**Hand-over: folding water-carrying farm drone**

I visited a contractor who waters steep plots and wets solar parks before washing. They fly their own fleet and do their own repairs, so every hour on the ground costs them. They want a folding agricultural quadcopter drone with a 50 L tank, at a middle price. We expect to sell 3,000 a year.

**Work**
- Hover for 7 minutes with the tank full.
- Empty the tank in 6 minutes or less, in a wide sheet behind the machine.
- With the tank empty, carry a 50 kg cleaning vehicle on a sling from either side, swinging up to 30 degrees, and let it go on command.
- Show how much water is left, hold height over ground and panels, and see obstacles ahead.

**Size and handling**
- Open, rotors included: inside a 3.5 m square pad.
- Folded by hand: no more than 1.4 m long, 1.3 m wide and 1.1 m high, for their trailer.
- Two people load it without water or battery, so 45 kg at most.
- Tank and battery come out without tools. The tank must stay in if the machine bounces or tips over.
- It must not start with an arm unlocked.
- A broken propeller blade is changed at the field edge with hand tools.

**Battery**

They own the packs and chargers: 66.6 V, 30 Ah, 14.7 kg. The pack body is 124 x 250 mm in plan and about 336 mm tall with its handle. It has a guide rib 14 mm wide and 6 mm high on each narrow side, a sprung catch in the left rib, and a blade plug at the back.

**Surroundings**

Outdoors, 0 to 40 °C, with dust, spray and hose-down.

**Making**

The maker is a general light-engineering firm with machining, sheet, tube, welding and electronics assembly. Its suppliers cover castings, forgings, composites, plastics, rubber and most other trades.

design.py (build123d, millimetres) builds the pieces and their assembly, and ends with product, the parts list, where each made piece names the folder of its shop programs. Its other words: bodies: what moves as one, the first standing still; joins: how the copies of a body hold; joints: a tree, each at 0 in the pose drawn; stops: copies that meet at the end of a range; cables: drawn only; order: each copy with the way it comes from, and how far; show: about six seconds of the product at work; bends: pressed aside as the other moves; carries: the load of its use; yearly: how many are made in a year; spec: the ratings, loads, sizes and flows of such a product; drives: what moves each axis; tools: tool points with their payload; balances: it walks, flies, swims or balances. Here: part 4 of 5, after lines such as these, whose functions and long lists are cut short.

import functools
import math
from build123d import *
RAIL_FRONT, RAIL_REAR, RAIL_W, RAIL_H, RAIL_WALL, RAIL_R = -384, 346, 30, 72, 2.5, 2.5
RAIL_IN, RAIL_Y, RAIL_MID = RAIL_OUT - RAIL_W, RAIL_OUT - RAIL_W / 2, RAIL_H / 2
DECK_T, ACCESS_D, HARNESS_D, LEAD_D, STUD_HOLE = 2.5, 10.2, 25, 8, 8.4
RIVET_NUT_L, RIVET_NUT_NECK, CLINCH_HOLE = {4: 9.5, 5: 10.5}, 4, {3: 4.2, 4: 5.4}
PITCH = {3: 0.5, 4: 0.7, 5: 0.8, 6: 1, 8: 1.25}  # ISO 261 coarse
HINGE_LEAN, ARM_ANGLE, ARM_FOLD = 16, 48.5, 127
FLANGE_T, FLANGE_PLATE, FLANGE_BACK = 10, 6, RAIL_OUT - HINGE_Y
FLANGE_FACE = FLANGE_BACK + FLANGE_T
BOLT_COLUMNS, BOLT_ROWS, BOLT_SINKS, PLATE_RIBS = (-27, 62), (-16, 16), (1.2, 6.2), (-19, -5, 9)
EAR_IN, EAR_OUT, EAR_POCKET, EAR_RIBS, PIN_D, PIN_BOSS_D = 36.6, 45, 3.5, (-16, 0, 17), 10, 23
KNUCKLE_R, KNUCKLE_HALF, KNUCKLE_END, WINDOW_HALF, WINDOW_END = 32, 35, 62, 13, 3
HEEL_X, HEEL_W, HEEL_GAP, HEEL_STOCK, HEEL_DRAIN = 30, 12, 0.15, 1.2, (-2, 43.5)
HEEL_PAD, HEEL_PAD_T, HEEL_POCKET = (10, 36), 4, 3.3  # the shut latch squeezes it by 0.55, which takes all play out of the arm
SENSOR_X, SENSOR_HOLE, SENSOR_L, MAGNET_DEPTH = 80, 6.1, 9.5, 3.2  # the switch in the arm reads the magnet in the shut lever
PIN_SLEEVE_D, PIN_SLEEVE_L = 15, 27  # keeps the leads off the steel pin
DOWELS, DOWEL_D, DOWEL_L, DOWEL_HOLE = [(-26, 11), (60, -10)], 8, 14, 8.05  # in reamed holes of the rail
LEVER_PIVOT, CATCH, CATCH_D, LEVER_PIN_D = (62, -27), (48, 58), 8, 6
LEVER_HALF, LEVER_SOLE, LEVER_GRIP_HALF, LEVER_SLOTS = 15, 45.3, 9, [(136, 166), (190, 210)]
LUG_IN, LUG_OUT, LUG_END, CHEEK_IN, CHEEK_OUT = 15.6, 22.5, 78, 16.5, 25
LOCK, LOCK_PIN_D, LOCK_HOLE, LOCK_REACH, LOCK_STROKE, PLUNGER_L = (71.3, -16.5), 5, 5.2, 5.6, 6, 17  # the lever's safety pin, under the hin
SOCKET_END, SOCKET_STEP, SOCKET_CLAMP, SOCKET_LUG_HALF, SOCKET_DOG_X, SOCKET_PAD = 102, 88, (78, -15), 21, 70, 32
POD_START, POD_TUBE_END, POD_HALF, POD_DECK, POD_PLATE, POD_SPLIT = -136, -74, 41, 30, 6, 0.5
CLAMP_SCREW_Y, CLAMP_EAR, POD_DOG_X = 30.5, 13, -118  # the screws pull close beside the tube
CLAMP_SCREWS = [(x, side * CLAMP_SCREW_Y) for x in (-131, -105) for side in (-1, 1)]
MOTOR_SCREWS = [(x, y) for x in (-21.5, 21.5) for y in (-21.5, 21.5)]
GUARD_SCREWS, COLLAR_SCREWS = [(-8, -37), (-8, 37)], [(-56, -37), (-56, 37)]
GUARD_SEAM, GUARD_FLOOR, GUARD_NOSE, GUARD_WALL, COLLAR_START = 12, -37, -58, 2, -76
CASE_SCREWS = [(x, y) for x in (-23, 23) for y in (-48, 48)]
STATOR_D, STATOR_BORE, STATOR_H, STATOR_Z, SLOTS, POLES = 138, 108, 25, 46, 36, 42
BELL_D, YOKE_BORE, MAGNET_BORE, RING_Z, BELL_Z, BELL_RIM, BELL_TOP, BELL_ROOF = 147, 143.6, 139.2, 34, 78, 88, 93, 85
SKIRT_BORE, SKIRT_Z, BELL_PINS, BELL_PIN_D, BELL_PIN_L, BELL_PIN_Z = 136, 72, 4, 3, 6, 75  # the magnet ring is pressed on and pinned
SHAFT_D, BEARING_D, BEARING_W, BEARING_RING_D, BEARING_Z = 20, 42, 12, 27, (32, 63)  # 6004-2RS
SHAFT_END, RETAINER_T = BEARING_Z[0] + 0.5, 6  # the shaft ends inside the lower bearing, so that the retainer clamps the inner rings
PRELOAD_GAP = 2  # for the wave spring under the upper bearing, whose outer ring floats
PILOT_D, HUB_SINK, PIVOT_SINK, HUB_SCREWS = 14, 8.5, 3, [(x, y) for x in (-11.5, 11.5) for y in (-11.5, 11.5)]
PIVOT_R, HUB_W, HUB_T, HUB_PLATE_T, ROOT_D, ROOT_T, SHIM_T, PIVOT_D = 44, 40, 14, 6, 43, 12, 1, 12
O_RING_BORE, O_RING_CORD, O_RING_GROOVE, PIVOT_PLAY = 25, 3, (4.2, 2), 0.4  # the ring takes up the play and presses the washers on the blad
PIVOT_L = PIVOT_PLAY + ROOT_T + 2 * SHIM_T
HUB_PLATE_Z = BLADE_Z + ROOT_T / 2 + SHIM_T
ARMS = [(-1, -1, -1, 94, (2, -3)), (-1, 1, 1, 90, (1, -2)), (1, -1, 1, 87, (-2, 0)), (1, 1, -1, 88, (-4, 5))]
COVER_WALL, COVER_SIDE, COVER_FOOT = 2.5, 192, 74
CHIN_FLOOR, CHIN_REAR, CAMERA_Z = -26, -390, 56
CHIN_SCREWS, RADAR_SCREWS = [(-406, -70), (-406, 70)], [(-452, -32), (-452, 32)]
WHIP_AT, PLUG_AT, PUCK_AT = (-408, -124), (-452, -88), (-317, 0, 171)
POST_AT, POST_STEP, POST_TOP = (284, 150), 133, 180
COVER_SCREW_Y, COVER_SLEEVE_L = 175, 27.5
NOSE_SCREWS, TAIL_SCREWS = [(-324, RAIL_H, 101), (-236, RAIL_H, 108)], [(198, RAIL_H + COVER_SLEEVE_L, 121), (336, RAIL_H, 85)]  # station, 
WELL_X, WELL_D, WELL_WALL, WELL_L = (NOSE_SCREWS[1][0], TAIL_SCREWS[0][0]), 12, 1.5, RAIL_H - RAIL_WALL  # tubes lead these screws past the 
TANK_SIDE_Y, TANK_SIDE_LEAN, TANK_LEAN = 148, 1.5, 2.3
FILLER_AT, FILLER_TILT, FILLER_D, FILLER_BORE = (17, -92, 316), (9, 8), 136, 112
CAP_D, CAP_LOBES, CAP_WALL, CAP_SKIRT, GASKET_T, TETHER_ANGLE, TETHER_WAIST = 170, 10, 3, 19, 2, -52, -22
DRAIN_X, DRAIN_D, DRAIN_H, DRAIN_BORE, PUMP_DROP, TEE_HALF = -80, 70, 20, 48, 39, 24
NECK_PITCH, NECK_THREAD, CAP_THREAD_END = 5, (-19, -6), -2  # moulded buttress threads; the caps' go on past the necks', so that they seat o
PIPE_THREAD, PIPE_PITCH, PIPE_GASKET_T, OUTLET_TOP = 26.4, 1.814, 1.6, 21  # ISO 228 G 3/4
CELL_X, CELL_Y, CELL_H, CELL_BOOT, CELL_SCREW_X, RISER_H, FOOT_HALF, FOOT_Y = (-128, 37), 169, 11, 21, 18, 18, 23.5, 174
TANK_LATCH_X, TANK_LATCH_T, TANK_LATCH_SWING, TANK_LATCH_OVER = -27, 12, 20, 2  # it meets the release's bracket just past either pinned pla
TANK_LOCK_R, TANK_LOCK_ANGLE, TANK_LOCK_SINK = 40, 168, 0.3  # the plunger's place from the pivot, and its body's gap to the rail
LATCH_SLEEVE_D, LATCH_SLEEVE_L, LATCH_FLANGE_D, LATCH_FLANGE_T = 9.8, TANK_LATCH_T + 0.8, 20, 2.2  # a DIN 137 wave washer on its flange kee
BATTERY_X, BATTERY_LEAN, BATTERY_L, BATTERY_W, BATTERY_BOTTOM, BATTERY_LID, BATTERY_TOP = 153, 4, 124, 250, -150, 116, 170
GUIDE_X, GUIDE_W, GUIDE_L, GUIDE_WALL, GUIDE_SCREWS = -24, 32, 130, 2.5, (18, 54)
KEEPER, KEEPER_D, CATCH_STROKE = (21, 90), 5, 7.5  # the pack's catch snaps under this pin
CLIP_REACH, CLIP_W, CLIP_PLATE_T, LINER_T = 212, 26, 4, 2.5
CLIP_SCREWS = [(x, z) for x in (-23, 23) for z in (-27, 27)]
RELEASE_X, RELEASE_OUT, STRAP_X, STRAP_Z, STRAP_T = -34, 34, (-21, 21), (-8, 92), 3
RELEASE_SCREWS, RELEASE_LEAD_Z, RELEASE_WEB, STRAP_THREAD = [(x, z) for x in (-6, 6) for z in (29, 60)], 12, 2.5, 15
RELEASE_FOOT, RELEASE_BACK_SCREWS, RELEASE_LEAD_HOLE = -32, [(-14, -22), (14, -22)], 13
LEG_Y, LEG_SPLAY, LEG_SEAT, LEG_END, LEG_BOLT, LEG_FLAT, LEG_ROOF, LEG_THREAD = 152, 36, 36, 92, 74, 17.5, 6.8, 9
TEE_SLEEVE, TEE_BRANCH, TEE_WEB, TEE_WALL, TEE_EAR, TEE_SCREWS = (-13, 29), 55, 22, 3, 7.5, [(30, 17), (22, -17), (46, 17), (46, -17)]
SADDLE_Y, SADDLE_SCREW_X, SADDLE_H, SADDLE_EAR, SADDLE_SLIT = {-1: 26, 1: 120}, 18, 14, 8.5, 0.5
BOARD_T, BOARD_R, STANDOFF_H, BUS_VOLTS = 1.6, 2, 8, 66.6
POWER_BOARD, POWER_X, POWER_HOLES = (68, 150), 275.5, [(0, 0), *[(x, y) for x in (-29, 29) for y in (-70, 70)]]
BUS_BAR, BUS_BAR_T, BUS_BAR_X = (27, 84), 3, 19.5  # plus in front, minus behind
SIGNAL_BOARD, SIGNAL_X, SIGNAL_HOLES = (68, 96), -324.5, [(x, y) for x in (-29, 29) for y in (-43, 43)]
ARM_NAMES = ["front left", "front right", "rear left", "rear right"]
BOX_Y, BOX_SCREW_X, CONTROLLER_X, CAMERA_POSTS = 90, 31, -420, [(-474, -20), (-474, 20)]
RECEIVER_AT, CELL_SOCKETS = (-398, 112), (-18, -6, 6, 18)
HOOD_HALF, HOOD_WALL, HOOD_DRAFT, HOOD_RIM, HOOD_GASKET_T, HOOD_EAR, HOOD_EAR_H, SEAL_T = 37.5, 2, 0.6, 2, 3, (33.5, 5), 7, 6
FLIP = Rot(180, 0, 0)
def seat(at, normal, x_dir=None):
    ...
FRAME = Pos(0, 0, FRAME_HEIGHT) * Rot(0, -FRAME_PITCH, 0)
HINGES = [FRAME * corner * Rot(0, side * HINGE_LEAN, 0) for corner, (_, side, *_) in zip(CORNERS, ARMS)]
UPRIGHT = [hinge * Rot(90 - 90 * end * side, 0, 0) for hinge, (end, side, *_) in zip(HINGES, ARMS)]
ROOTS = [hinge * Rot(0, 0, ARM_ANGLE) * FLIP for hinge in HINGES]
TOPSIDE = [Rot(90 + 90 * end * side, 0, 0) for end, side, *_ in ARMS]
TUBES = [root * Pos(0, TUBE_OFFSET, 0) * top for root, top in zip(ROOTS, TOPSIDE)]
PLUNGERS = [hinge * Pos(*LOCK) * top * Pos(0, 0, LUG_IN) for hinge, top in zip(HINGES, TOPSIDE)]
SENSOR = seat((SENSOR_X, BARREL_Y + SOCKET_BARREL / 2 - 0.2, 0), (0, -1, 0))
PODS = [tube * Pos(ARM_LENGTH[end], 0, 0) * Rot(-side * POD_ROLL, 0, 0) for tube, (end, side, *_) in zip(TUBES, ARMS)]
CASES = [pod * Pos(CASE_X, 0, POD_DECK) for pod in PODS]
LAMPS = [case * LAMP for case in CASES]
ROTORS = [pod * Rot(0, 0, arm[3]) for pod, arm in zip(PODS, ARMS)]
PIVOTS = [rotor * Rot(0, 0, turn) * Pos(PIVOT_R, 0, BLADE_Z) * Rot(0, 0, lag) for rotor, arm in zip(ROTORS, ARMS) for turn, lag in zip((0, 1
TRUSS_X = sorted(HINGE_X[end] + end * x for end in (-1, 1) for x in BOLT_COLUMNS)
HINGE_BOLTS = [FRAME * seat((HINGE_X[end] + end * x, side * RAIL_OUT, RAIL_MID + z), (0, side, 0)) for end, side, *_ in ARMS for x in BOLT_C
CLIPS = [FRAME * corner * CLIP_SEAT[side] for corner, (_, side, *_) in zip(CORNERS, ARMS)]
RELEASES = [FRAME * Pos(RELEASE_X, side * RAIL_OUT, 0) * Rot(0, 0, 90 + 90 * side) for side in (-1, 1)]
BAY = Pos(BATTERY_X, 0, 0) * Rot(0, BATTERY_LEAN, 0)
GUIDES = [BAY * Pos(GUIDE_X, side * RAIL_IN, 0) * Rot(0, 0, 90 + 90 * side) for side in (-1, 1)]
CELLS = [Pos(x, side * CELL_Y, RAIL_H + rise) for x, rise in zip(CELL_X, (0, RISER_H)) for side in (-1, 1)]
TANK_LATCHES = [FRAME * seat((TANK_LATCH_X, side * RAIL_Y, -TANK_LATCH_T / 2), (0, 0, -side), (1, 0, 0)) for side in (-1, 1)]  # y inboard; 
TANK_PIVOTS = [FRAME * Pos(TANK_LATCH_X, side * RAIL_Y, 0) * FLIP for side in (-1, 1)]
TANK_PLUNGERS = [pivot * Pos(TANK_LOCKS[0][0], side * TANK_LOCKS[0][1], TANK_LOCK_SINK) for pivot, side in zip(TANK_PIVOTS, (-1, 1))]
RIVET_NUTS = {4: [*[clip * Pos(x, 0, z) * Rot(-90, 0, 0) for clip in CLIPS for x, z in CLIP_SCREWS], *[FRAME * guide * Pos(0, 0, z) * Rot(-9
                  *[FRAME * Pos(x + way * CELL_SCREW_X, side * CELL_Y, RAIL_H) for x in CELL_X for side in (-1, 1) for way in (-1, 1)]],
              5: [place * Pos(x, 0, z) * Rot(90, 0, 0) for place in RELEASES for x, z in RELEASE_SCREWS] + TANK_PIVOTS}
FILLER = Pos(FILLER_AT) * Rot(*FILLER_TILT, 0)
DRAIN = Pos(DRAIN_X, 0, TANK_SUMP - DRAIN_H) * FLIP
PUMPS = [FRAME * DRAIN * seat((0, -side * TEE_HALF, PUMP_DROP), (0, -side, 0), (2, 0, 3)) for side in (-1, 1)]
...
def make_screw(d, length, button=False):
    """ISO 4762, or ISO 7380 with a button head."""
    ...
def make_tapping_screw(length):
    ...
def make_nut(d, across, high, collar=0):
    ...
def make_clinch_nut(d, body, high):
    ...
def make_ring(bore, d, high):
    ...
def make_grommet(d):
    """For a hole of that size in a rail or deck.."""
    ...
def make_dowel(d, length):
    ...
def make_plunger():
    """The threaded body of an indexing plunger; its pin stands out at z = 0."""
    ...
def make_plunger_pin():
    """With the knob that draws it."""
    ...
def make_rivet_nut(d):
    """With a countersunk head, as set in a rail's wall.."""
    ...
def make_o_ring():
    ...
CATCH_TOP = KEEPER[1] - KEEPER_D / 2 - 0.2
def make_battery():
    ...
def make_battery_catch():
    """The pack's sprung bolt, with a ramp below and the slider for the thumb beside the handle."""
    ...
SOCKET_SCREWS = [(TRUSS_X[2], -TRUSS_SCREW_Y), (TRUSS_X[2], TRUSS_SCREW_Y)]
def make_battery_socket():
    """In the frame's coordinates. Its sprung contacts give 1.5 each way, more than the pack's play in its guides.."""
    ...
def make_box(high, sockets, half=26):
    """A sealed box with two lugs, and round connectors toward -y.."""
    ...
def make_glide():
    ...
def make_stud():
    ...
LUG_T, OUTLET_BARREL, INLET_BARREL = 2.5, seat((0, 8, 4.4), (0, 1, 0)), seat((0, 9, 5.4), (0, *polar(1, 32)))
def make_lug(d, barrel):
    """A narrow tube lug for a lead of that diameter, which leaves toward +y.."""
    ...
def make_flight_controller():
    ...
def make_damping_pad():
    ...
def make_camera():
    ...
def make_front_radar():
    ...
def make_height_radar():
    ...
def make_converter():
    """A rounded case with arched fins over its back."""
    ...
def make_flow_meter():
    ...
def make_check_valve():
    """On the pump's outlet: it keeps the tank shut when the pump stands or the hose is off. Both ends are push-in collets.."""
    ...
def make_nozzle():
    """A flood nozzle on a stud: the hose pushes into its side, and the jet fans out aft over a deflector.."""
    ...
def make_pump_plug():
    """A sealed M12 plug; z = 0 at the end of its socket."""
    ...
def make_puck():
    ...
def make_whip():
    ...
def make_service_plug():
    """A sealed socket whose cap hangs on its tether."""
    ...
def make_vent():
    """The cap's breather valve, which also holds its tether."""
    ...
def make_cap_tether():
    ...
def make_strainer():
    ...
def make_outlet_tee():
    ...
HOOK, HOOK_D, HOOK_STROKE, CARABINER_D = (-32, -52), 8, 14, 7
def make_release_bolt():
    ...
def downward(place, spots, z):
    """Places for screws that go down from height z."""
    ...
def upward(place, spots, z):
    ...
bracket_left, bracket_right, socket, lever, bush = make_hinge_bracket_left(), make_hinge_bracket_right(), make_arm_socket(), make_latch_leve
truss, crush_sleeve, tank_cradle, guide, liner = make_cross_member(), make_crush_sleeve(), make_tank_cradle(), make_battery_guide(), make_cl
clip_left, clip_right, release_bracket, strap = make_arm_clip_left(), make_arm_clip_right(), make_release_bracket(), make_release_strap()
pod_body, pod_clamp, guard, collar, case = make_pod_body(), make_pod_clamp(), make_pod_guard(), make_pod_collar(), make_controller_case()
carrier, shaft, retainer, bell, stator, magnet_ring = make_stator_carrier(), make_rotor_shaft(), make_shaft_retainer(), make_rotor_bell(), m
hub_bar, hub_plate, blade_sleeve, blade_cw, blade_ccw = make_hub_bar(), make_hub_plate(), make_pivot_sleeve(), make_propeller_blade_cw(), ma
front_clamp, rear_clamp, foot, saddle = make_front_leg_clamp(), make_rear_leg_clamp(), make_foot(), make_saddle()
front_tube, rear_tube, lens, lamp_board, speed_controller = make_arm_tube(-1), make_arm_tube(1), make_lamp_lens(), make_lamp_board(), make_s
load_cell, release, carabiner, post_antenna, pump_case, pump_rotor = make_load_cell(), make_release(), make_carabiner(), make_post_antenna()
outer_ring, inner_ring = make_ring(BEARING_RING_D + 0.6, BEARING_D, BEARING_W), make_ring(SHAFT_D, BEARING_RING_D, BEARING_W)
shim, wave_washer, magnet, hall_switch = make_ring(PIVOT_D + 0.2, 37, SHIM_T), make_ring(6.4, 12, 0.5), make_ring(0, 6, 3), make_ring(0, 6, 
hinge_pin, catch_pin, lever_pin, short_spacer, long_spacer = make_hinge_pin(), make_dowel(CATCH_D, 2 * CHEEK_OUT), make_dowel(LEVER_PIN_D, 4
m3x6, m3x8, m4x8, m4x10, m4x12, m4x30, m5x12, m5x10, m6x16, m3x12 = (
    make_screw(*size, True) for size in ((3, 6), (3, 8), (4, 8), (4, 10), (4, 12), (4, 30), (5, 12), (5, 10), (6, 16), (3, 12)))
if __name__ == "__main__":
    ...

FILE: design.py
    m4x35, cap_m5x12, m5x25, m5x50, m5x45, m6x20, m6x45, m6x50, m8x16, m8x30 = (
        make_screw(*size) for size in ((4, 35), (5, 12), (5, 25), (5, 50), (5, 45), (6, 20), (6, 45), (6, 50), (8, 16), (8, 30)))
    dowel, plunger, lock_pin, o_ring, check_valve = make_dowel(DOWEL_D, DOWEL_L), make_plunger(), make_plunger_pin(), make_o_ring(), make_check_valve()
    rivet_m4, rivet_m5, clinch_m3, clinch_m4, pipe_gasket = make_rivet_nut(4), make_rivet_nut(5), make_clinch_nut(3, 6.3, 1.5), make_clinch_nut(4, 7.9, 2), make_ring(PIPE_THREAD, 32, 2)
    saddle_cap, harness_grommet, lead_grommet = make_saddle_cap(), make_grommet(HARNESS_D), make_grommet(LEAD_D)
    heel_pad, pin_sleeve, bell_pin, bearing_spacer = make_heel_pad(), make_ring(PIN_D + 0.2, PIN_SLEEVE_D, PIN_SLEEVE_L), make_dowel(BELL_PIN_D, BELL_PIN_L), make_bearing_spacer()
    cover_sleeve, screw_well, glide, release_bolt, pump_plug = make_cover_sleeve(), make_screw_well(), make_glide(), make_release_bolt(), make_pump_plug()
    tank_latch, latch_sleeve, latch_washer = make_tank_latch(), make_tank_latch_sleeve(), make_ring(10.5, 20, 0.5)
    bus_bar, stud, outlet_lug, inlet_lug = make_bus_bar(), make_stud(), make_lug(6.5, OUTLET_BARREL), make_lug(9, INLET_BARREL)
    power_seal, signal_seal, wave_spring = make_power_seal(), make_signal_seal(), make_ring(BEARING_D - 7, BEARING_D - 0.6, PRELOAD_GAP)
    tapping, lock_m5, lock_m8, thin_m8 = make_tapping_screw(13), make_nut(5, 8, 4.7, 1.5), make_nut(8, 13, 6.8, 2.4), make_nut(8, 13, 4)
    low_bosses, tall_bosses = ([(x, side * COVER_SCREW_Y) for x, foot_z, _ in NOSE_SCREWS + TAIL_SCREWS for side in (-1, 1) if (foot_z > RAIL_H) == tall] for tall in (False, True))
    outward, inward, cap_top = Rot(90, 0, 0), Rot(-90, 0, 0), GASKET_T + CAP_WALL

    assembly = Compound(children=[
        FRAME * make_rail_left(),  # Rail left-1
        FRAME * make_rail_right(),  # Rail right-1
        *[place * rivet_m4 for place in RIVET_NUTS[4]],  # Rivet nut M4
        *[place * rivet_m5 for place in RIVET_NUTS[5]],  # Rivet nut M5
        *[FRAME * Pos(x, 0, RAIL_MID) * Plane.YZ.location * truss for x in TRUSS_X],  # Cross member
        *[bolt * Pos(0, 0, RAIL_WALL - RAIL_W) * crush_sleeve for bolt in HINGE_BOLTS],  # Crush sleeve
        *[hinge * bracket_left for hinge in HINGES[::2]],  # Hinge bracket left
        *[hinge * bracket_right for hinge in HINGES[1::2]],  # Hinge bracket right
        *[hinge * Pos(x, FLANGE_FACE, -arm[1] * z) * outward * dowel for hinge, arm in zip(HINGES, ARMS) for x, z in DOWELS],  # Bracket dowel
        *[bolt * Pos(0, 0, FLANGE_T - BOLT_SINKS[0]) * m6x50 for k, bolt in enumerate(HINGE_BOLTS) if k % 4 < 2],  # Long frame bolt
        *[bolt * Pos(0, 0, FLANGE_T - BOLT_SINKS[1]) * m6x45 for k, bolt in enumerate(HINGE_BOLTS) if k % 4 >= 2],  # Frame bolt
        *[hinge * Pos(0, FLANGE_FACE - HEEL_POCKET, 0) * inward * heel_pad for hinge in HINGES],  # Heel pad
        *[FRAME * Pos(x, side * COVER_SCREW_Y, 0) * screw_well for x in WELL_X for side in (-1, 1)],  # Screw well
        *[place * glide for place in GLIDE_SEATS],  # Tank glide
        FRAME * make_front_deck(),  # Front deck-1
        FRAME * make_rear_deck(),  # Rear deck-1
        *[spot * clinch_m3 for spot in upward(FRAME, DECK_NUTS, -DECK_T)],  # Deck nut
        *[spot * m4x10 for spot in upward(FRAME, DECK_SCREWS, -DECK_T)],  # Deck screw
        *[FRAME * place * harness_grommet for place in HARNESS_GROMMETS],  # Harness grommet
        *[FRAME * place * lead_grommet for place in LEAD_GROMMETS],  # Lead grommet

        Location() * make_hoop_left(),  # Hoop left-1
        Location() * make_hoop_right(),  # Hoop right-1
        *[place * foot for place in FEET],  # Foot
        LEG_AXES[0] * make_front_leg_socket_left(),  # Front leg socket left-1
        LEG_AXES[1] * make_front_leg_socket_right(),  # Front leg socket right-1
        LEG_AXES[2] * make_rear_leg_socket_left(),  # Rear leg socket left-1
        LEG_AXES[3] * make_rear_leg_socket_right(),  # Rear leg socket right-1
        *[leg * Pos(0, -LEG_FLAT, -LEG_BOLT) * outward * m5x45 for leg in LEG_AXES],  # Leg bolt
        *[leg * Pos(0, LEG_FLAT, -LEG_BOLT) * inward * lock_m5 for leg in LEG_AXES],  # Leg nut
        *[FRAME * Pos(p.X, p.Y, RAIL_WALL) * cap_m5x12 for leg in LEG_SCREWS for p in leg[:2]],  # Leg screw
        *[FRAME * Pos(leg[2].X, leg[2].Y, 0) * make_screw(5, 10) for leg in LEG_SCREWS],  # Inner leg screw
        *[tee * front_clamp for tee in TEES[:2]],  # Front leg clamp
        *[tee * rear_clamp for tee in TEES[2:]],  # Rear leg clamp
        *[tee * BRANCHES[arm[0]] * Pos(x, TEE_EAR, z) * inward * make_screw(4, 16) for tee, arm in zip(TEES, ARMS) for x, z in TEE_SCREWS],  # Leg clamp screw
        BARS[-1] * make_front_cross_bar(),  # Front cross bar-1
        BARS[1] * make_rear_cross_bar(),  # Rear cross bar-1
        SHELVES[-1] * make_front_shelf(),  # Front shelf-1
        SHELVES[1] * make_rear_shelf(),  # Rear shelf-1

        *[spot * clinch_m4 for end, spots in SHELF_NUTS.items() for spot in upward(SHELVES[end], spots, 0)],  # Shelf nut
        *[place * saddle for place in SADDLES],  # Saddle
        *[place * saddle_cap for place in SADDLES],  # Saddle cap
        *[spot * make_screw(4, 16) for place in SADDLES for spot in upward(place, [(-SADDLE_SCREW_X, 0), (SADDLE_SCREW_X, 0)], -SADDLE_EAR)],  # Saddle cap screw
        *[spot * m4x8 for end in (-1, 1) for spot in downward(SHELVES[end], SADDLE_SCREWS[end], DECK_T)],  # Saddle screw
        SHELVES[-1] * make_height_radar(),  # Height radar-1
        SHELVES[1] * make_converter(),  # Converter-1
        SHELVES[1] * make_flow_meter(),  # Flow meter-1
        *[spot * m4x8 for end, spots in SHELF_NUTS.items() for spot in downward(SHELVES[end], spots, DECK_T + 3)],  # Shelf screw
        *[spot * make_nozzle() for spot in downward(SHELVES[1], NOZZLES, 0)],  # Nozzle
        *[spot * thin_m8 for spot in downward(SHELVES[1], NOZZLES, DECK_T)],  # Nozzle nut

        *[clip * clip_left for clip in CLIPS[::2]],  # Arm clip left
        *[clip * clip_right for clip in CLIPS[1::2]],  # Arm clip right
        *[clip * cradle(arm[1]).location * liner for clip, arm in zip(CLIPS, ARMS)],  # Clip liner
        *[clip * Pos(x, CLIP_PLATE_T, z) * inward * m4x12 for clip in CLIPS for x, z in CLIP_SCREWS],  # Clip screw
        *[place * release_bracket for place in RELEASES],  # Release bracket
        *[place * Pos(x, -RELEASE_WEB, z) * outward * m5x12 for place in RELEASES for x, z in RELEASE_SCREWS],  # Release screw
        *[place * Pos(x, 0, z) * inward * m5x12 for place in RELEASES for x, z in RELEASE_BACK_SCREWS],  # Release back screw
        *[place * Pos(x, -RELEASE_OUT, 0) * outward * strap for place in RELEASES for x in STRAP_X],  # Release strap
        *[place * Pos(x, -RELEASE_OUT - STRAP_T, z) * outward * m6x16 for place in RELEASES for x in STRAP_X for z in STRAP_Z],  # Strap screw
        *[place * Pos(x, RELEASE_WEB - RELEASE_OUT, STRAP_Z[1]) * inward * make_nut(6, 10, 5.2, 1.5) for place in RELEASES for x in STRAP_X],  # Strap nut
        *[place * release for place in RELEASES],  # Payload release
        *[place * release_bolt for place in RELEASES],  # Release bolt
        *[place * Pos(0, HOOK[0], HOOK[1] + (HOOK_D + CARABINER_D) / 2) * carabiner for place in RELEASES],  # Carabiner
        *[FRAME * place * guide for place in GUIDES],  # Battery guide
        *[FRAME * place * Pos(0, GUIDE_WALL, z) * inward * m4x12 for place in GUIDES for z in GUIDE_SCREWS],  # Guide screw
        FRAME * GUIDES[0] * seat((-GUIDE_W / 2, *KEEPER), (1, 0, 0)) * make_dowel(KEEPER_D, GUIDE_W),  # Keeper pin-1
        FRAME * make_battery_socket(),  # Battery socket-1
        *[spot * m4x10 for spot in downward(FRAME, SOCKET_SCREWS, RAIL_H + 4)],  # Battery socket screw
        FRAME * BAY * make_battery(),  # Battery-1
        FRAME * BAY * make_battery_catch(),  # Battery catch-1
        *[FRAME * cell * Pos(0, 0, -RISER_H) * tank_cradle for cell in CELLS[2:]],  # Tank cradle
        *[FRAME * cell * load_cell for cell in CELLS],  # Load cell
        *[FRAME * cell * Pos(way * CELL_SCREW_X, 0, 4) * m4x12 for cell in CELLS[:2] for way in (-1, 1)],  # Front cell screw
        *[FRAME * cell * Pos(way * CELL_SCREW_X, 0, 4) * m4x30 for cell in CELLS[2:] for way in (-1, 1)],  # Rear cell screw

        *[spot * short_spacer for spot in downward(FRAME, BOARD_POSTS, 0)],  # Board spacer
        FRAME * Pos(SIGNAL_X, 0, STANDOFF_H) * make_signal_board(),  # Signal board-1
        FRAME * Pos(POWER_X, 0, STANDOFF_H) * make_power_board(),  # Power board-1
        *[spot * m3x6 for spot in downward(FRAME, BOARD_POSTS, STANDOFF_H + BOARD_T)],  # Board screw
        *[place * bus_bar for place in BUS_BARS],  # Bus bar
        *[place * Pos(0, 0, -BUS_BAR_T) * stud for place in OUTLETS + INLETS],  # Terminal stud
        *[place * outlet_lug for place in OUTLETS],  # Drive lug
        *[place * inlet_lug for place in INLETS],  # Battery lug
        *[place * Pos(0, 0, LUG_T) * lock_m5 for place in OUTLETS + INLETS],  # Terminal nut
        POWER_BAY * make_power_gasket(),  # Power gasket-1
        SIGNAL_BAY * make_signal_gasket(),  # Signal gasket-1
        *[place * power_seal for place in POWER_SEALS],  # Power seal
        *[place * signal_seal for place in SIGNAL_SEALS],  # Signal seal
        POWER_BAY * make_power_hood(),  # Power hood-1
        SIGNAL_BAY * make_signal_hood(),  # Signal hood-1
        *[spot * m3x12 for spot in downward(FRAME, HOOD_SCREWS, HOOD_EAR_H)],  # Hood screw
        FRAME * BOXES[0] * make_box(16, [0]),  # Radio-1
        FRAME * BOXES[1] * make_box(20, CELL_SOCKETS),  # Junction box-1
        FRAME * BOXES[2] * make_box(18, [-12, 12], half=17),  # Satellite receiver-1
        *[spot * m3x8 for spot in downward(FRAME, BOX_SCREWS, 3)],  # Box screw
        FRAME * Pos(CONTROLLER_X, 0, 0) * make_damping_pad(),  # Damping pad-1
        FRAME * Pos(CONTROLLER_X, 0, 5) * make_flight_controller(),  # Flight controller-1
        *[spot * long_spacer for spot in downward(FRAME, CAMERA_POSTS, 0)],  # Camera spacer
        FRAME * make_camera(),  # Camera-1
        *[spot * m3x6 for spot in downward(FRAME, CAMERA_POSTS, CAMERA_Z - 8)],  # Camera screw
        FRAME * make_chin(),  # Chin-1
        *[spot * tapping for spot in downward(FRAME, CHIN_SCREWS, 0)],  # Chin screw
        FRAME * make_front_radar(),  # Front radar-1
        *[spot * m4x35 for spot in downward(FRAME, RADAR_SCREWS, 0)],  # Radar screw
        FRAME * Pos(*WHIP_AT, CHIN_FLOOR) * make_whip(),  # Whip antenna-1
        FRAME * Pos(*PLUG_AT, CHIN_FLOOR) * make_service_plug(),  # Service plug-1
        *[spot * thin_m8 for spot in downward(FRAME, [WHIP_AT, PLUG_AT], CHIN_FLOOR + COVER_WALL)],  # Chin nut
        FRAME * make_nose_cover(),  # Nose cover-1
        FRAME * Pos(PUCK_AT) * make_puck(),  # Satellite antenna-1
        FRAME * Pos(PUCK_AT) * Pos(0, 0, -COVER_WALL) * FLIP * thin_m8,  # Antenna nut-1
        FRAME * make_tail_cover(),  # Tail cover-1
        *[FRAME * Pos(POST_AT[0], side * POST_AT[1], POST_TOP - COVER_WALL) * post_antenna for side in (-1, 1)],  # Heading antenna
        *[spot * cover_sleeve for spot in downward(FRAME, tall_bosses, RAIL_H)],  # Cover sleeve
        *[spot * tapping for spot in upward(FRAME, low_bosses, RAIL_H - RAIL_WALL)],  # Cover screw
        *[spot * make_tapping_screw(45) for spot in upward(FRAME, tall_bosses, RAIL_H - RAIL_WALL)],  # Long cover screw

        FRAME * make_tank(),  # Tank-1
        FRAME * FILLER * make_filler_gasket(),  # Filler gasket-1
        FRAME * FILLER * make_filler_cap(),  # Filler cap-1
        FRAME * FILLER * Rot(0, 0, TETHER_ANGLE) * make_cap_tether(),  # Cap tether-1
        FRAME * FILLER * Pos(0, 0, cap_top + 2) * make_vent(),  # Breather-1
        FRAME * FILLER * Pos(0, 0, GASKET_T) * FLIP * thin_m8,  # Breather nut-1
        FRAME * DRAIN * make_strainer(),  # Strainer-1
        FRAME * DRAIN * make_drain_gasket(),  # Drain gasket-1
        FRAME * DRAIN * make_drain_spigot(),  # Drain spigot-1
        FRAME * DRAIN * make_drain_cap(),  # Drain cap-1
        FRAME * DRAIN * make_outlet_tee(),  # Outlet tee-1
        *[place * pipe_gasket for place in (FRAME * DRAIN * Pos(0, 0, OUTLET_TOP), *[pump * Pos(0, 0, -PIPE_GASKET_T) for pump in PUMPS])],  # Pipe gasket
        *[pump * pump_case for pump in PUMPS],  # Pump
        *[pump * pump_rotor for pump in PUMPS],  # Pump impeller
        *[place * check_valve for place in VALVES],  # Check valve
        *[pump * place * pump_plug for pump in PUMPS for place in PUMP_SOCKETS],  # Pump plug
        *[place * tank_latch for place in TANK_LATCHES],  # Tank latch
        *[pivot * latch_sleeve for pivot in TANK_PIVOTS],  # Tank latch sleeve
        *[pivot * Pos(0, 0, TANK_LATCH_T) * latch_washer for pivot in TANK_PIVOTS],  # Tank latch washer
        *[pivot * Pos(0, 0, LATCH_SLEEVE_L + LATCH_FLANGE_T) * m5x25 for pivot in TANK_PIVOTS],  # Tank latch screw
        *[place * Pos(0, 0, TANK_LATCH_T - TANK_LOCK_SINK) * thin_m8 for place in TANK_PLUNGERS],  # Plunger nut

        *[root * socket for root in ROOTS],  # Arm socket
        *[hinge * way * Pos(0, 0, KNUCKLE_HALF) * bush for hinge in UPRIGHT for way in (Location(), FLIP)],  # Hinge bush
        *[hinge * Pos(0, 0, EAR_OUT) * hinge_pin for hinge in UPRIGHT],  # Hinge pin
        *[hinge * FLIP * Pos(0, 0, EAR_OUT) * lock_m8 for hinge in UPRIGHT],  # Hinge nut
        *[hinge * Pos(0, 0, -PIN_SLEEVE_L / 2) * pin_sleeve for hinge in UPRIGHT],  # Pin sleeve
        *[root * Pos(*CATCH, -CHEEK_OUT) * catch_pin for root in ROOTS],  # Catch pin
        *[root * SENSOR * hall_switch for root in ROOTS],  # Arm sensor
        *[root * Pos(SENSOR_X, LEVER_SOLE + MAGNET_DEPTH, 0) * outward * magnet for root in ROOTS],  # Sensor magnet
        *[root * lever for root in ROOTS],  # Latch lever
        *[hinge * Pos(*LEVER_PIVOT, -LUG_OUT) * lever_pin for hinge in HINGES],  # Lever pin
        *[hinge * Pos(*LEVER_PIVOT, z) * wave_washer for hinge in HINGES for z in (LEVER_HALF, -LEVER_HALF - 0.5)],  # Wave washer
        *[place * plunger for place in PLUNGERS + TANK_PLUNGERS],  # Latch plunger
        *[place * lock_pin for place in PLUNGERS + TANK_PLUNGERS],  # Plunger pin
        *[tube * front_tube for tube in TUBES[:2]],  # Front arm tube
        *[tube * rear_tube for tube in TUBES[2:]],  # Rear arm tube
        *[root * Pos(*SOCKET_CLAMP) * top * Pos(0, 0, SOCKET_LUG_HALF) * m5x50 for root, top in zip(ROOTS, TOPSIDE)],  # Socket bolt
        *[root * Pos(*SOCKET_CLAMP) * top * FLIP * Pos(0, 0, SOCKET_LUG_HALF) * lock_m5 for root, top in zip(ROOTS, TOPSIDE)],  # Socket nut
        *[tube * Pos(SOCKET_DOG_X, 0, SOCKET_PAD) * m5x10 for tube in TUBES],  # Tube screw

        *[pod * pod_body for pod in PODS],  # Pod body
        *[pod * pod_clamp for pod in PODS],  # Pod clamp
        *[spot * m5x25 for pod in PODS for spot in upward(pod, CLAMP_SCREWS, -POD_SPLIT - CLAMP_EAR)],  # Pod clamp screw
        *[pod * guard for pod in PODS],  # Pod guard
        *[spot * m4x10 for pod in PODS for spot in upward(pod, GUARD_SCREWS, POD_SPLIT - GUARD_WALL)],  # Guard screw
        *[pod * Pos(POD_DOG_X, 0, GUARD_FLOOR) * FLIP * make_screw(4, 16, True) for pod in PODS],  # Pod tube screw
        *[pod * collar for pod in PODS],  # Pod collar
        *[spot * m4x10 for pod in PODS for spot in downward(pod, COLLAR_SCREWS, POD_DECK + GUARD_WALL)],  # Collar screw
        *[place * case for place in CASES],  # Controller case
        *[spot * m4x12 for place in CASES for spot in upward(place, CASE_SCREWS, -POD_PLATE)],  # Case screw
        *[place * speed_controller for place in CASES],  # Speed controller
        *[lamp * lamp_board for lamp in LAMPS],  # Lamp board
        *[spot * m3x6 for lamp in LAMPS for spot in downward(lamp, LAMP_HOLES, BOARD_T)],  # Lamp screw
        *[lamp * lens for lamp in LAMPS],  # Lamp lens
        *[pod * carrier for pod in PODS],  # Stator carrier
        *[spot * make_screw(5, 16) for pod in PODS for spot in upward(pod, MOTOR_SCREWS, POD_DECK - POD_PLATE)],  # Motor screw
        *[pod * stator for pod in PODS],  # Motor stator
        *[pod * Pos(0, 0, z) * outer_ring for pod in PODS for z in BEARING_Z],  # Bearing outer ring
        *[rotor * Pos(0, 0, z) * inner_ring for rotor in ROTORS for z in BEARING_Z],  # Bearing inner ring
        *[rotor * Pos(0, 0, BEARING_Z[0] + BEARING_W) * bearing_spacer for rotor in ROTORS],  # Bearing spacer
        *[pod * Pos(0, 0, BEARING_Z[1] - PRELOAD_GAP) * wave_spring for pod in PODS],  # Preload washer
        *[rotor * shaft for rotor in ROTORS],  # Rotor shaft
        *[rotor * Pos(0, 0, BEARING_Z[0]) * FLIP * retainer for rotor in ROTORS],  # Shaft retainer
        *[rotor * Pos(0, 0, BEARING_Z[0] - RETAINER_T) * FLIP * m8x16 for rotor in ROTORS],  # Retainer screw
        *[rotor * bell for rotor in ROTORS],  # Rotor bell
        *[rotor * magnet_ring for rotor in ROTORS],  # Motor rotor
        *[rotor * plane.location * Pos(0, BELL_PIN_Z, BELL_D / 2 - BELL_PIN_L - 0.1) * bell_pin for rotor in ROTORS for plane in radial(BELL_PINS)],  # Bell pin
        *[rotor * Pos(0, 0, BELL_TOP) * hub_bar for rotor in ROTORS],  # Hub bar
        *[spot * m6x20 for rotor in ROTORS for spot in downward(rotor, HUB_SCREWS, BELL_TOP + HUB_T - HUB_SINK)],  # Hub screw
        *[rotor * Pos(0, 0, HUB_PLATE_Z) * hub_plate for rotor in ROTORS],  # Hub plate
        *[pivot * Pos(0, 0, ROOT_T / 2 + SHIM_T - PIVOT_L) * blade_sleeve for pivot in PIVOTS],  # Pivot sleeve
        *[pivot * Pos(0, 0, O_RING_CORD / 2 - O_RING_GROOVE[1] - PIVOT_PLAY - SHIM_T - ROOT_T / 2) * o_ring for pivot in PIVOTS],  # Friction ring
        *[pivot * Pos(0, 0, z) * shim for pivot in PIVOTS for z in (-ROOT_T / 2 - SHIM_T, ROOT_T / 2)],  # Friction washer
        *[pivot * Pos(0, 0, ROOT_T / 2 + SHIM_T + HUB_PLATE_T - PIVOT_SINK) * m8x30 for pivot in PIVOTS],  # Pivot bolt
        *[pivot * blade_cw for pivot in PIVOTS[:2] + PIVOTS[6:]],  # Propeller blade CW
        *[pivot * blade_ccw for pivot in PIVOTS[2:6]],  # Propeller blade CCW
    ])


# ---------------------------------------------------------------- product
def made(name, material, finish, **more):
    return {name: {"folder": name.lower().replace(" ", "_"), "material": material, "finish": finish, **more}}


def unit(name, what, finish, grams, **more):
    return {name: {"bought": what, "finish": finish, "grams": grams, **more}}


def thread(male, d, pitch, place, start, end):
    return {"male": male, "d": d, "pitch": pitch, "from": point(place, 0, 0, start), "to": point(place, 0, 0, end)}


def point(place, x=0, y=0, z=0):
    return [round(v, 4) for v in (place * Pos(x, y, z)).position]


def way(place, x=0, y=0, z=1):
    return [round(v, 6) for v in ((place * Pos(x, y, z)).position - place.position).normalized()]


HERE = Location()
AL, AL_HARD, AL_SHEET, AL_PROFILE = "aluminium 6061-T6", "aluminium 7075-T6", "aluminium 5052-H32", "aluminium 6063-T6"
BLACK, BLACK_PLASTIC, GREY, CARBON, MILKY = "#1d1f20 anodised aluminium", "#1f2222 plastic", "#8b9496 plastic", "#3b3e3f plastic", "#c9ccc8 plastic"
AL_CAST, POWDER = "aluminium A380", "#242728 paint"
STUD = lambda start, end: [thread(True, 8, PITCH[8], HERE, start, end)]
FASTENERS = {
    "ISO7380 M4x12": ["Case screw", "Clip screw", "Guide screw", "Front cell screw"], "ISO7380 M3x8": ["Box screw"], "ISO7380 M5x12": ["Release screw", "Release back screw"],
    "ISO4762 M4x16": ["Leg clamp screw", "Saddle cap screw"], "ISO7380 M4x30": ["Rear cell screw"], "ISO4762 M4x35": ["Radar screw"],
    "ISO4762 M5x10": ["Inner leg screw"], "ISO4762 M5x12": ["Leg screw"], "ISO4762 M5x16": ["Motor screw"], "ISO4762 M5x25": ["Pod clamp screw", "Tank latch screw"],
    "ISO4762 M5x50": ["Socket bolt"], "ISO4762 M5x45": ["Leg bolt"], "ISO4762 M6x20": ["Hub screw"], "ISO4762 M6x45": ["Frame bolt"], "ISO4762 M6x50": ["Long frame bolt"],
    "ISO4762 M8x16": ["Retainer screw"], "ISO4762 M8x30": ["Pivot bolt"], "ISO7380 M3x6": ["Board screw", "Camera screw", "Lamp screw"],
    "ISO7380 M4x8": ["Saddle screw", "Shelf screw"], "ISO7380 M4x16": ["Pod tube screw"], "ISO7380 M3x12": ["Hood screw"], "STUD M5x15": ["Terminal stud"],
    "ISO2338 3x6": ["Bell pin"], "ISO2338 5x32, stainless": ["Keeper pin"],
    "ISO7380 M4x10": ["Deck screw", "Battery socket screw", "Guard screw", "Collar screw"], "ISO7380 M5x10": ["Tube screw"],
    "ISO7380 M6x16": ["Strap screw"], "ISO7040 M6": ["Strap nut"], "TAPPING 4.2x13": ["Chin screw", "Cover screw"], "TAPPING 4.2x45": ["Long cover screw"],
    "ISO7040 M5": ["Leg nut", "Socket nut", "Terminal nut"], "ISO7040 M8": ["Hinge nut"],
    "ISO4035 M8, stainless": ["Chin nut", "Antenna nut", "Breather nut", "Nozzle nut", "Plunger nut"], "ISO2338 8x50": ["Catch pin"], "ISO2338 8x14": ["Bracket dowel"], "ISO2338 6x45": ["Lever pin"], "DIN137 M6": ["Wave washer"],
    "CLINCH M3": ["Deck nut"], "CLINCH M4": ["Shelf nut"], "ORING 25x3": ["Friction ring"], "MAGNET 6x3": ["Sensor magnet"]}
NEAR_PLASTIC, BRIGHT = ["Radar screw", "Lamp screw", "Hood screw"], ["Pivot bolt", "Clip screw", "Strap screw", "Socket bolt", "Tube screw", "Leg clamp screw"]
MOTOR = "frameless outrunner motor 13825, 45 rpm/V, 36 slots, 42 poles, sensorless, 66.6 V, 3000 W"
BEARING = "sealed ball bearing 6004-2RS, 20 x 42 x 12"
PUMP = "brushless motor with impeller pump, 66.6 V 60 W, 8 L/min"
PLUNGER = "spring-loaded indexing plunger M8, pin 5, stroke 6, 5 to 15 N, stainless, thread lock"
RELEASE = "servo payload release actuator, 12 V 6 W, 50 kg"
BATTERY = "lithium battery pack 18S 66.6 V 30 Ah with protection, thermistor, fuse, switch and sprung catch"
PIECES = {
    **made("Rail left", AL, BLACK), **made("Rail right", AL, BLACK), **made("Cross member", AL_CAST, POWDER), **made("Crush sleeve", AL_HARD, "aluminium"),
    **made("Cover sleeve", AL, "aluminium"), **made("Screw well", AL, "aluminium"), **made("Heel pad", "rubber EPDM", "black rubber"),
    **made("Front deck", AL_SHEET, BLACK), **made("Rear deck", AL_SHEET, BLACK), **made("Front shelf", AL_SHEET, BLACK), **made("Rear shelf", AL_SHEET, BLACK),
    **made("Hinge bracket left", AL_CAST, POWDER), **made("Hinge bracket right", AL_CAST, POWDER), **made("Arm socket", AL_CAST, POWDER),
    **made("Latch lever", AL_CAST, POWDER), **made("Hinge bush", "phosphor bronze", "bronze"),
    **made("Hoop left", AL, BLACK), **made("Hoop right", AL, BLACK), **made("Front cross bar", AL, BLACK), **made("Rear cross bar", AL, BLACK),
    **made("Front leg socket left", AL_CAST, POWDER), **made("Front leg socket right", AL_CAST, POWDER), **made("Front leg clamp", AL_CAST, POWDER),
    **made("Rear leg socket left", AL_CAST, POWDER), **made("Rear leg socket right", AL_CAST, POWDER), **made("Rear leg clamp", AL_CAST, POWDER),
    **made("Saddle", AL_PROFILE, BLACK), **made("Saddle cap", AL_PROFILE, BLACK),
    **made("Foot", "rubber EPDM", "black rubber"), **made("Clip liner", "rubber EPDM", "#55585a rubber"),
    **made("Arm clip left", "PA6-GF30", BLACK_PLASTIC), **made("Arm clip right", "PA6-GF30", BLACK_PLASTIC),
    **made("Release bracket", AL_SHEET, "aluminium"), **made("Release strap", "stainless steel 304", "stainless steel"),
    **made("Battery guide", AL_PROFILE, BLACK), **made("Tank cradle", AL_PROFILE, BLACK),
    **made("Tank latch", AL, BLACK), **made("Tank latch sleeve", "stainless steel 303", "stainless steel"),
    "Tank latch washer": {"bought": "DIN137 M10, stainless", "finish": "stainless steel", "material": "stainless steel 304"},
    **made("Nose cover", "ASA", GREY), **made("Chin", "ASA", GREY), **made("Tail cover", "ASA", GREY),
    **made("Tank", "HDPE", MILKY, threads=[thread(True, d, NECK_PITCH, neck, *NECK_THREAD) for d, neck in ((FILLER_D, FILLER), (DRAIN_D, DRAIN))]),
    **made("Filler cap", "PP", BLACK_PLASTIC, threads=[thread(False, FILLER_D, NECK_PITCH, HERE, -CAP_SKIRT, CAP_THREAD_END)]),
    **made("Drain cap", "PP", BLACK_PLASTIC, threads=[thread(False, DRAIN_D, NECK_PITCH, HERE, 2 - DRAIN_H, CAP_THREAD_END)]),
    **made("Drain spigot", "acetal (POM)", BLACK_PLASTIC, threads=[thread(False, PIPE_THREAD, PIPE_PITCH, HERE, GASKET_T, OUTLET_TOP)]),
    **made("Filler gasket", "foam", "black foam"), **made("Drain gasket", "rubber EPDM", "black rubber"), **made("Cap tether", "rubber EPDM", "black rubber"),
    **made("Damping pad", "foam", "dark grey foam"),
    **made("Power board", "FR4", "green plastic"), **made("Signal board", "FR4", "green plastic"), **made("Lamp board", "FR4", "white plastic"),

    **made("Bus bar", "copper", "tin"), **made("Power hood", "PC-ABS V0", BLACK_PLASTIC), **made("Signal hood", "PC-ABS V0", BLACK_PLASTIC),
    **made("Power gasket", "foam", "black foam"), **made("Signal gasket", "foam", "black foam"), **made("Power seal", "foam", "black foam"), **made("Signal seal", "foam", "black foam"),
    **made("Pod body", AL_CAST, POWDER), **made("Pod clamp", AL, BLACK), **made("Controller case", AL_CAST, POWDER), **made("Lamp lens", "PC", "#dfe3e6 plastic"),
    **made("Pod guard", "PA6", BLACK_PLASTIC), **made("Pod collar", "PA6", BLACK_PLASTIC),
    **made("Stator carrier", AL, BLACK), **made("Rotor bell", AL, BLACK), **made("Hub bar", AL, BLACK), **made("Hub plate", AL_HARD, BLACK),
    **made("Rotor shaft", "alloy steel 42CrMo4", "nickel"), **made("Shaft retainer", "stainless steel 303", "stainless steel"),
    **made("Pivot sleeve", "stainless steel 303", "stainless steel"), **made("Bearing spacer", "stainless steel 303", "stainless steel"),
    **made("Propeller blade CW", "PA6-GF30", CARBON), **made("Propeller blade CCW", "PA6-GF30", CARBON),
    **unit("Front arm tube", "carbon fibre tube 50 x 46 x 651", CARBON, 300, material="carbon fibre"),
    **unit("Rear arm tube", "carbon fibre tube 50 x 46 x 724", CARBON, 330, material="carbon fibre"),
    **unit("Motor stator", MOTOR, "copper", 1080), **unit("Motor rotor", MOTOR, BLACK, 430),
    **unit("Speed controller", "potted sensorless FOC speed controller, 18S 80 V, 60 A, 200 A peak, CAN and PWM", BLACK_PLASTIC, 190),
    **unit("Hinge pin", "shoulder screw ISO 7379 10 x 90 M8, hardened, zinc flake", "zinc steel", 70, material="alloy steel 42CrMo4",
           threads=[thread(True, 8, PITCH[8], HERE, -2 * EAR_OUT, -2 * EAR_OUT - 13)]),
    **{name: {"bought": f"hexagon spacer M3 x {length}, male and female", "finish": "nickel", "grams": 0.2 * length, "material": "stainless steel 303",
              "threads": [thread(True, 3, PITCH[3], HERE, 0, -5), thread(False, 3, PITCH[3], HERE, length, length - 6)]}
       for name, length in (("Board spacer", STANDOFF_H), ("Camera spacer", 45))},
    **{f"Rivet nut M{d}": {"bought": f"countersunk blind rivet nut M{d}", "finish": "stainless steel", "grams": 0.4 * d, "material": "stainless steel 304", "set": True,
                           "threads": [thread(False, d, PITCH[d], HERE, -RIVET_NUT_NECK, -length)]} for d, length in RIVET_NUT_L.items()},
    **{name: {"bought": BEARING, "finish": "steel", "material": "steel"} for name in ("Bearing outer ring", "Bearing inner ring")},
    **unit("Latch plunger", PLUNGER, "stainless steel", 6, threads=STUD(0, PLUNGER_L)), **unit("Plunger pin", PLUNGER, BLACK_PLASTIC, 7),
    **unit("Pin sleeve", "nylon spacer 10.2 x 15 x 27", BLACK_PLASTIC, 3, material="PA6"), **unit("Tank glide", "push-in glide 20 x 4.5, ribbed stem 8", BLACK_PLASTIC, 1, material="PA6"),
    **unit("Preload washer", "wave spring washer for ball bearing 6004, 35 x 41.4, free height 3.5, 130 N at 2", "blackened steel", 2, material="spring steel"),
    **unit("Drive lug", "narrow tube cable lug 10 mm2, M5, tinned", "tin", 5, material="copper"), **unit("Battery lug", "narrow tube cable lug 25 mm2, M5, angled, tinned", "tin", 9, material="copper"),
    **unit("Pump plug", "sealed cable plug M12, IP67", BLACK_PLASTIC, 12, threads=[thread(False, 12, 1, HERE, -8, 0)]),
    **unit("Friction washer", "PTFE washer 12.2 x 37 x 1", BLACK_PLASTIC, 2, material="PTFE"),
    **unit("Harness grommet", "cable grommet 25 x 2.5", "black rubber", 1, material="rubber EPDM"),
    **unit("Lead grommet", "cable grommet 8 x 2.5", "black rubber", 0.3, material="rubber EPDM"),
    **unit("Arm sensor", "potted Hall switch 6 mm, 5 V, switches at 3 mm", BLACK_PLASTIC, 3),
    **unit("Battery", BATTERY, "#9aa1a2 plastic", 14670), **unit("Battery catch", BATTERY, "#55585a plastic", 30),
    **unit("Battery socket", "floating anti-spark blade socket 100 V 300 A, 700 A peak", BLACK_PLASTIC, 160),
    **unit("Load cell", "button load cell 50 kg", BLACK_PLASTIC, 35), **unit("Junction box", "load cell junction box with amplifier, 5 V, CAN", BLACK_PLASTIC, 80),
    **unit("Radio", "radio link 2.4 GHz, 12 V 4 W", BLACK_PLASTIC, 70), **unit("Flight controller", "flight controller with IMU, barometer and compass, 5 W, two supply inputs of 12 to 80 V", BLACK, 130),
    **unit("Camera", "camera with two lamps, 12 V 6 W", BLACK_PLASTIC, 80),
    **unit("Front radar", "obstacle radar 12 V 4 W", BLACK_PLASTIC, 260, threads=[thread(False, 4, PITCH[4], Pos(x, y), CHIN_FLOOR, CHIN_FLOOR - 12) for x, y in RADAR_SCREWS]),
    **unit("Height radar", "terrain radar 12 V 2 W", "white plastic", 110),
    **unit("Converter", "sealed DC converter, 36 to 100 V in, 12 V 20 A out", BLACK, 620),
    **unit("Flow meter", "twin ultrasonic flow meter 12 V", BLACK_PLASTIC, 120),
    **unit("Satellite antenna", "GNSS receiver with antenna and compass, stud M8", BLACK_PLASTIC, 45, threads=STUD(0, -9)),
    **unit("Heading antenna", "helical RTK antenna", BLACK_PLASTIC, 25), **unit("Satellite receiver", "sealed dual-antenna RTK receiver, 12 V 2 W, CAN", BLACK_PLASTIC, 50),
    **unit("Whip antenna", "whip antenna 2.4 GHz, stud M8", BLACK_PLASTIC, 20, threads=STUD(0, 9)),
    **unit("Service plug", "sealed service socket with tethered cap, stud M8", "black rubber", 18, threads=STUD(0, 9)),
    **unit("Breather", "breather valve M8", BLACK_PLASTIC, 4, threads=STUD(0, -12)),
    **unit("Check valve", "anti-drip check valve 0.3 bar, push-in 10 and 12", MILKY, 10),
    **unit("Nozzle", "wide-angle flood nozzle, 5 L/min at 0.4 bar, push-in 12, stud M8", BLACK_PLASTIC, 22, threads=STUD(0, 9)),
    **unit("Pipe gasket", "flat gasket G 3/4, 26.4 x 32 x 2, EPDM", "black rubber", 0.6, material="rubber EPDM"),
    **unit("Strainer", "basket strainer 50 mesh, PP", "white plastic", 15, material="PP"),
    **unit("Outlet tee", "pipe tee G 3/4, PP", BLACK_PLASTIC, 45, material="PP",
           threads=[thread(True, PIPE_THREAD, PIPE_PITCH, HERE, OUTLET_TOP, OUTLET_TOP - 14), *[thread(True, PIPE_THREAD, PIPE_PITCH, seat((0, 0, PUMP_DROP), (0, s, 0)), TEE_HALF, TEE_HALF + 10) for s in (-1, 1)]]),
    **unit("Pump", PUMP, BLACK_PLASTIC, 240, threads=[thread(False, PIPE_THREAD, PIPE_PITCH, HERE, 0, 11), *[thread(True, 12, 1, place, -10, 0) for place in PUMP_SOCKETS]]),
    **unit("Pump impeller", PUMP, BLACK_PLASTIC, 60),
    **unit("Payload release", RELEASE, "aluminium", 210,
           threads=[thread(False, 6, PITCH[6], seat((x, 0, STRAP_Z[0]), (0, -1, 0)), RELEASE_OUT - RELEASE_WEB, RELEASE_OUT - STRAP_THREAD) for x in STRAP_X]
           + [thread(False, 5, PITCH[5], seat((x, 0, z), (0, -1, 0)), RELEASE_WEB, RELEASE_WEB + 14) for x, z in RELEASE_BACK_SCREWS]),
    **unit("Release bolt", RELEASE, "stainless steel", 10), **unit("Carabiner", "screw-gate carabiner 7 x 90, 180 kg", "stainless steel", 65, material="stainless steel 316"),
    **{name: {"bought": standard + ", thread lock" * (standard[:7] in ("ISO4762", "ISO7380") and name not in NEAR_PLASTIC), **({"finish": "zinc steel"} if name in BRIGHT else {})}
       for standard, names in FASTENERS.items() for name in names}}

UP, DOWN = way(FRAME), way(FRAME, z=-1)


def of(name, k=0, count=1):
    """The copies of a piece in the k-th set of so many."""
    return [f"{name}-{k * count + n + 1}" for n in range(count)]


def each(k, *names):
    """The k-th set of several pieces, each a name or (name, count)."""
    return [copy for name in names for copy in (of(name[0], k, name[1]) if isinstance(name, tuple) else of(name, k))]


def handed(name, k):
    return f"{name} {('left', 'right')[k % 2]}-{k // 2 + 1}"


def ended(name, k):
    return f"{('Front', 'Rear')[k // 2]} {name}-{k % 2 + 1}"


def blades(k):
    return of("Propeller blade CCW", k - 1, 2) if ARMS[k][2] > 0 else of("Propeller blade CW", k // 3, 2)


def put(copies, direction, travel=60):
    return {"put": [copies] if isinstance(copies, str) else copies, "from": direction, "travel": travel}


def group(name, first, *steps):
    return {"group": name, "steps": [{"put": [first]}, *steps]}


def stowed(k):
    """Safety pin drawn, latch open, and both blades folded along the arm."""
    end, side, _, angle, lags = ARMS[k]
    name, splay = ARM_NAMES[k], end * side * BLADE_SPLAY
    return {f"{name} lock": LOCK_STROKE, f"{name} latch": ARM_ANGLE, f"{name} rotor": 90 - angle + splay, f"{name} blade 1": 90 - lags[0], f"{name} blade 2": -90 - lags[1]}


BLADE_SWING = {1: (-118, 124.5), -1: (-124.5, 118)}  # by sense of rotation
BLADE_SPLAY, TANK_WAY, TANK_LIFT, BATTERY_LIFT = 20, FRAME * Rot(0, TANK_LEAN, 0), 660, 340
OVERTRAVEL = -round(math.degrees(HEEL_GAP / (HEEL_X + HEEL_W / 2)), 2)  # past the latched place, until the heel meets the bracket
bodies, joins, joints, stops, drives = {"frame": []}, [], [], [], []
for k, name in enumerate(ARM_NAMES):
    n, bracket, tube = k + 1, handed("Hinge bracket", k), ended("arm tube", k)
    bodies[f"{name} arm"] = [tube, *each(k, "Arm socket", ("Hinge bush", 2), "Catch pin", "Arm sensor", "Socket bolt", "Socket nut", "Tube screw", "Pod body", "Pod clamp",
                                        ("Pod clamp screw", 4), "Pod guard", ("Guard screw", 2), "Pod tube screw", "Pod collar", ("Collar screw", 2), "Controller case",
                                        ("Case screw", 4), "Speed controller", "Lamp board", ("Lamp screw", 2), "Lamp lens", "Stator carrier", ("Motor screw", 4),
                                        "Motor stator", ("Bearing outer ring", 2), "Preload washer")]
    bodies[f"{name} latch"], bodies[f"{name} lock"] = each(k, "Latch lever", "Sensor magnet"), of("Plunger pin", k)
    bodies[f"{name} rotor"] = each(k, "Rotor shaft", ("Bearing inner ring", 2), "Bearing spacer", "Shaft retainer", "Retainer screw", "Rotor bell", "Motor rotor", ("Bell pin", BELL_PINS),
                                   "Hub bar", ("Hub screw", 4), "Hub plate", ("Pivot sleeve", 2), ("Friction ring", 2), ("Friction washer", 4), ("Pivot bolt", 2))
    joints += [
        {"name": f"{name} latch", "type": "hinge", "on": "frame", "moves": f"{name} latch", "at": point(HINGES[k], *LEVER_PIVOT), "axis": way(ROOTS[k]),
         "range": [0, ARM_ANGLE], "after": {f"{name} lock": LOCK_STROKE}, "holds_by": [f"Plunger pin-{n}", f"Latch lever-{n}"]},  # open, the lever lies along the rail
        {"name": f"{name} lock", "type": "slide", "on": "frame", "moves": f"{name} lock", "at": point(PLUNGERS[k], z=PLUNGER_L / 2), "axis": way(PLUNGERS[k]),
         "range": [0, LOCK_STROKE], "holds_by": each(k, "Latch plunger", "Plunger pin")},
        {"name": f"{name} fold", "type": "hinge", "on": "frame", "moves": f"{name} arm", "at": point(HINGES[k]), "axis": way(HINGES[k]),
         "range": [OVERTRAVEL, ARM_FOLD], "after": stowed(k), "holds_by": [f"Latch lever-{n}", f"Catch pin-{n}"]},
        {"name": f"{name} rotor", "type": "hinge", "on": f"{name} arm", "moves": f"{name} rotor", "at": point(PODS[k], z=STATOR_Z), "axis": way(PODS[k])}]
    for b, (blade, lag) in enumerate(zip(blades(k), ARMS[k][4])):
        bodies[f"{name} blade {b + 1}"] = [blade]
        joints.append({"name": f"{name} blade {b + 1}", "type": "hinge", "on": f"{name} rotor", "moves": f"{name} blade {b + 1}", "at": point(PIVOTS[2 * k + b]),
                       "axis": way(PODS[k]), "range": [end - lag for end in BLADE_SWING[ARMS[k][2]]], "holds_by": [f"Friction washer-{4 * k + 2 * b + 2}", blade]})
        stops += [{"joint": joints[-1]["name"], "at": end, "between": [blade, f"Hub bar-{n}"]} for end in joints[-1]["range"]]
    stops += [{"joint": f"{name} fold", "at": OVERTRAVEL, "between": [f"Arm socket-{n}", bracket]}, {"joint": f"{name} fold", "at": ARM_FOLD, "between": [tube, f"Clip liner-{n}"]},
              {"joint": f"{name} latch", "at": 0, "between": [f"Latch lever-{n}", f"Catch pin-{n}"]}, {"joint": f"{name} latch", "at": ARM_ANGLE, "between": [f"Latch lever-{n}", bracket]}]
    drives.append({"joint": f"{name} rotor", "by": each(k, "Motor stator", "Motor rotor"), "rated": 16, "peak": 34, "speed": 2000 * 6})  # capped by the controllers until a whirl test clears more
    joins += [*[[copy, f"Arm socket-{n}", "press"] for copy in each(k, ("Hinge bush", 2), "Catch pin")], [f"Sensor magnet-{n}", f"Latch lever-{n}", "glue"],
              *[[copy, bracket, "press"] for copy in each(k, "Lever pin", ("Bracket dowel", 2))],
              [f"Heel pad-{n}", bracket, "glue"], *[[copy, handed("Rail", k % 2), "glue"] for copy in each(k, ("Crush sleeve", 4), "Screw well")],
              [f"Tank glide-{n}", handed("Rail", k % 2), "press"], *[[pin, f"Rotor bell-{n}", "press"] for pin in of("Bell pin", k, BELL_PINS)],
              [f"Arm sensor-{n}", f"Arm socket-{n}", "glue"], [f"Arm socket-{n}", tube, "clamp"], [f"Pod clamp-{n}", tube, "clamp"],
              [f"Clip liner-{n}", handed("Arm clip", k), "glue"], [f"Foot-{n}", handed("Hoop", k // 2), "press"],
              [ended("leg clamp", k), handed("Hoop", k % 2), "clamp"], *[[copy, ended("cross bar", k - k % 2), "clamp"] for copy in (ended("leg clamp", k), f"Saddle cap-{n}")],
              [*each(k, "Motor stator", "Stator carrier"), "glue"], [*each(k, "Motor rotor", "Rotor bell"), "press"], [*each(k, "Rotor shaft", "Rotor bell"), "press"],
              [*each(k, "Speed controller", "Controller case"), "glue"], [*each(k, "Lamp lens", "Controller case"), "glue"],
              [f"Bearing outer ring-{2 * n - 1}", f"Stator carrier-{n}", "press"], *[[ring, f"Rotor shaft-{n}", "press"] for ring in of("Bearing inner ring", k, 2)]]
bodies["tank"] = each(0, "Tank", "Filler gasket", "Filler cap", "Cap tether", "Breather", "Breather nut", "Strainer", "Drain gasket", "Drain spigot", "Drain cap", "Outlet tee",
                      ("Pipe gasket", 3), ("Pump", 2), ("Check valve", 2), ("Pump plug", 4))
bodies["battery"], bodies["battery catch"] = ["Battery-1"], ["Battery catch-1"]
# The tank stands on its load cells, which weigh it; the shut latches touch it only when it rises off them
unlatched = {}
for k, side in enumerate(("left", "right")):
    latch, lock, n = f"{side} tank latch", f"{side} tank lock", len(PLUNGERS) + k
    bodies[latch], bodies[lock] = each(k, "Tank latch", "Plunger nut") + of("Latch plunger", n), of("Plunger pin", n)
    joints += [{"name": latch, "type": "hinge", "on": "frame", "moves": latch, "at": point(TANK_LATCHES[k]), "axis": way(TANK_LATCHES[k]),
                "range": [-TANK_LATCH_OVER, TANK_LATCH_SWING + TANK_LATCH_OVER], "after": {lock: LOCK_STROKE}, "holds_by": [*bodies[lock], handed("Rail", k)]},
               {"name": lock, "type": "slide", "on": latch, "moves": lock, "at": point(TANK_PLUNGERS[k], z=PLUNGER_L / 2), "axis": way(TANK_PLUNGERS[k]),
                "range": [0, LOCK_STROKE], "holds_by": each(n, "Latch plunger", "Plunger pin")}]
    stops += [{"joint": latch, "at": end, "between": each(k, "Tank latch", "Release bracket")} for end in joints[-2]["range"]]
    unlatched |= {lock: LOCK_STROKE, latch: TANK_LATCH_SWING}
joints += [
    {"name": "tank lift", "type": "slide", "on": "frame", "moves": "tank", "at": point(TANK_WAY), "axis": way(TANK_WAY), "range": [0, TANK_LIFT], "comes_out": True,
     "after": unlatched, "holds_by": ["Tank latch-1", "Tank-1"]},
    {"name": "battery lift", "type": "slide", "on": "frame", "moves": "battery", "at": point(FRAME * BAY), "axis": way(FRAME * BAY), "range": [0, BATTERY_LIFT], "comes_out": True,
     "after": {"battery catch": CATCH_STROKE}, "holds_by": ["Battery catch-1", "Keeper pin-1"]},
    {"name": "battery catch", "type": "slide", "on": "battery", "moves": "battery catch", "at": point(FRAME * BAY, GUIDE_X, -BATTERY_W / 2, CATCH_TOP - 7), "axis": [0, 1, 0],
     "range": [0, CATCH_STROKE], "holds_by": ["Battery-1", "Battery catch-1"]}]
stops += [{"joint": "tank lift", "at": 0, "between": ["Tank-1", "Load cell-1"]}, {"joint": "battery lift", "at": 0, "between": ["Battery-1", "Battery guide-1"]}]
for k, side in enumerate(("left", "right")):
    name, hook, along = f"{side} release", point(RELEASES[k], 0, *HOOK), way(RELEASES[k], 1, 0, 0)
    bodies[name], bodies[f"{side} carabiner"] = of("Release bolt", k), of("Carabiner", k)
    joints += [{"name": name, "type": "slide", "on": "frame", "moves": name, "at": hook, "axis": along, "range": [0, HOOK_STROKE]},
               {"name": f"{side} carabiner", "type": "hinge", "on": "frame", "moves": f"{side} carabiner", "at": hook, "axis": along, "slack": True}]
    drives.append({"joint": name, "by": each(k, "Payload release", "Release bolt"), "rated": 150, "peak": 250, "speed": 15})
for k, name in enumerate(("left pump", "right pump")):
    bodies[name] = of("Pump impeller", k)
    joints.append({"name": name, "type": "hinge", "on": "tank", "moves": name, "at": point(PUMPS[k], z=50), "axis": way(PUMPS[k])})
    drives.append({"joint": name, "by": each(k, "Pump", "Pump impeller"), "rated": 0.08, "peak": 0.15, "speed": 6000 * 6})
    joins += [[f"Heading antenna-{k + 1}", "Tail cover-1", "glue"], [*each(k, "Check valve", "Pump"), "press"]]  # a push-in collet
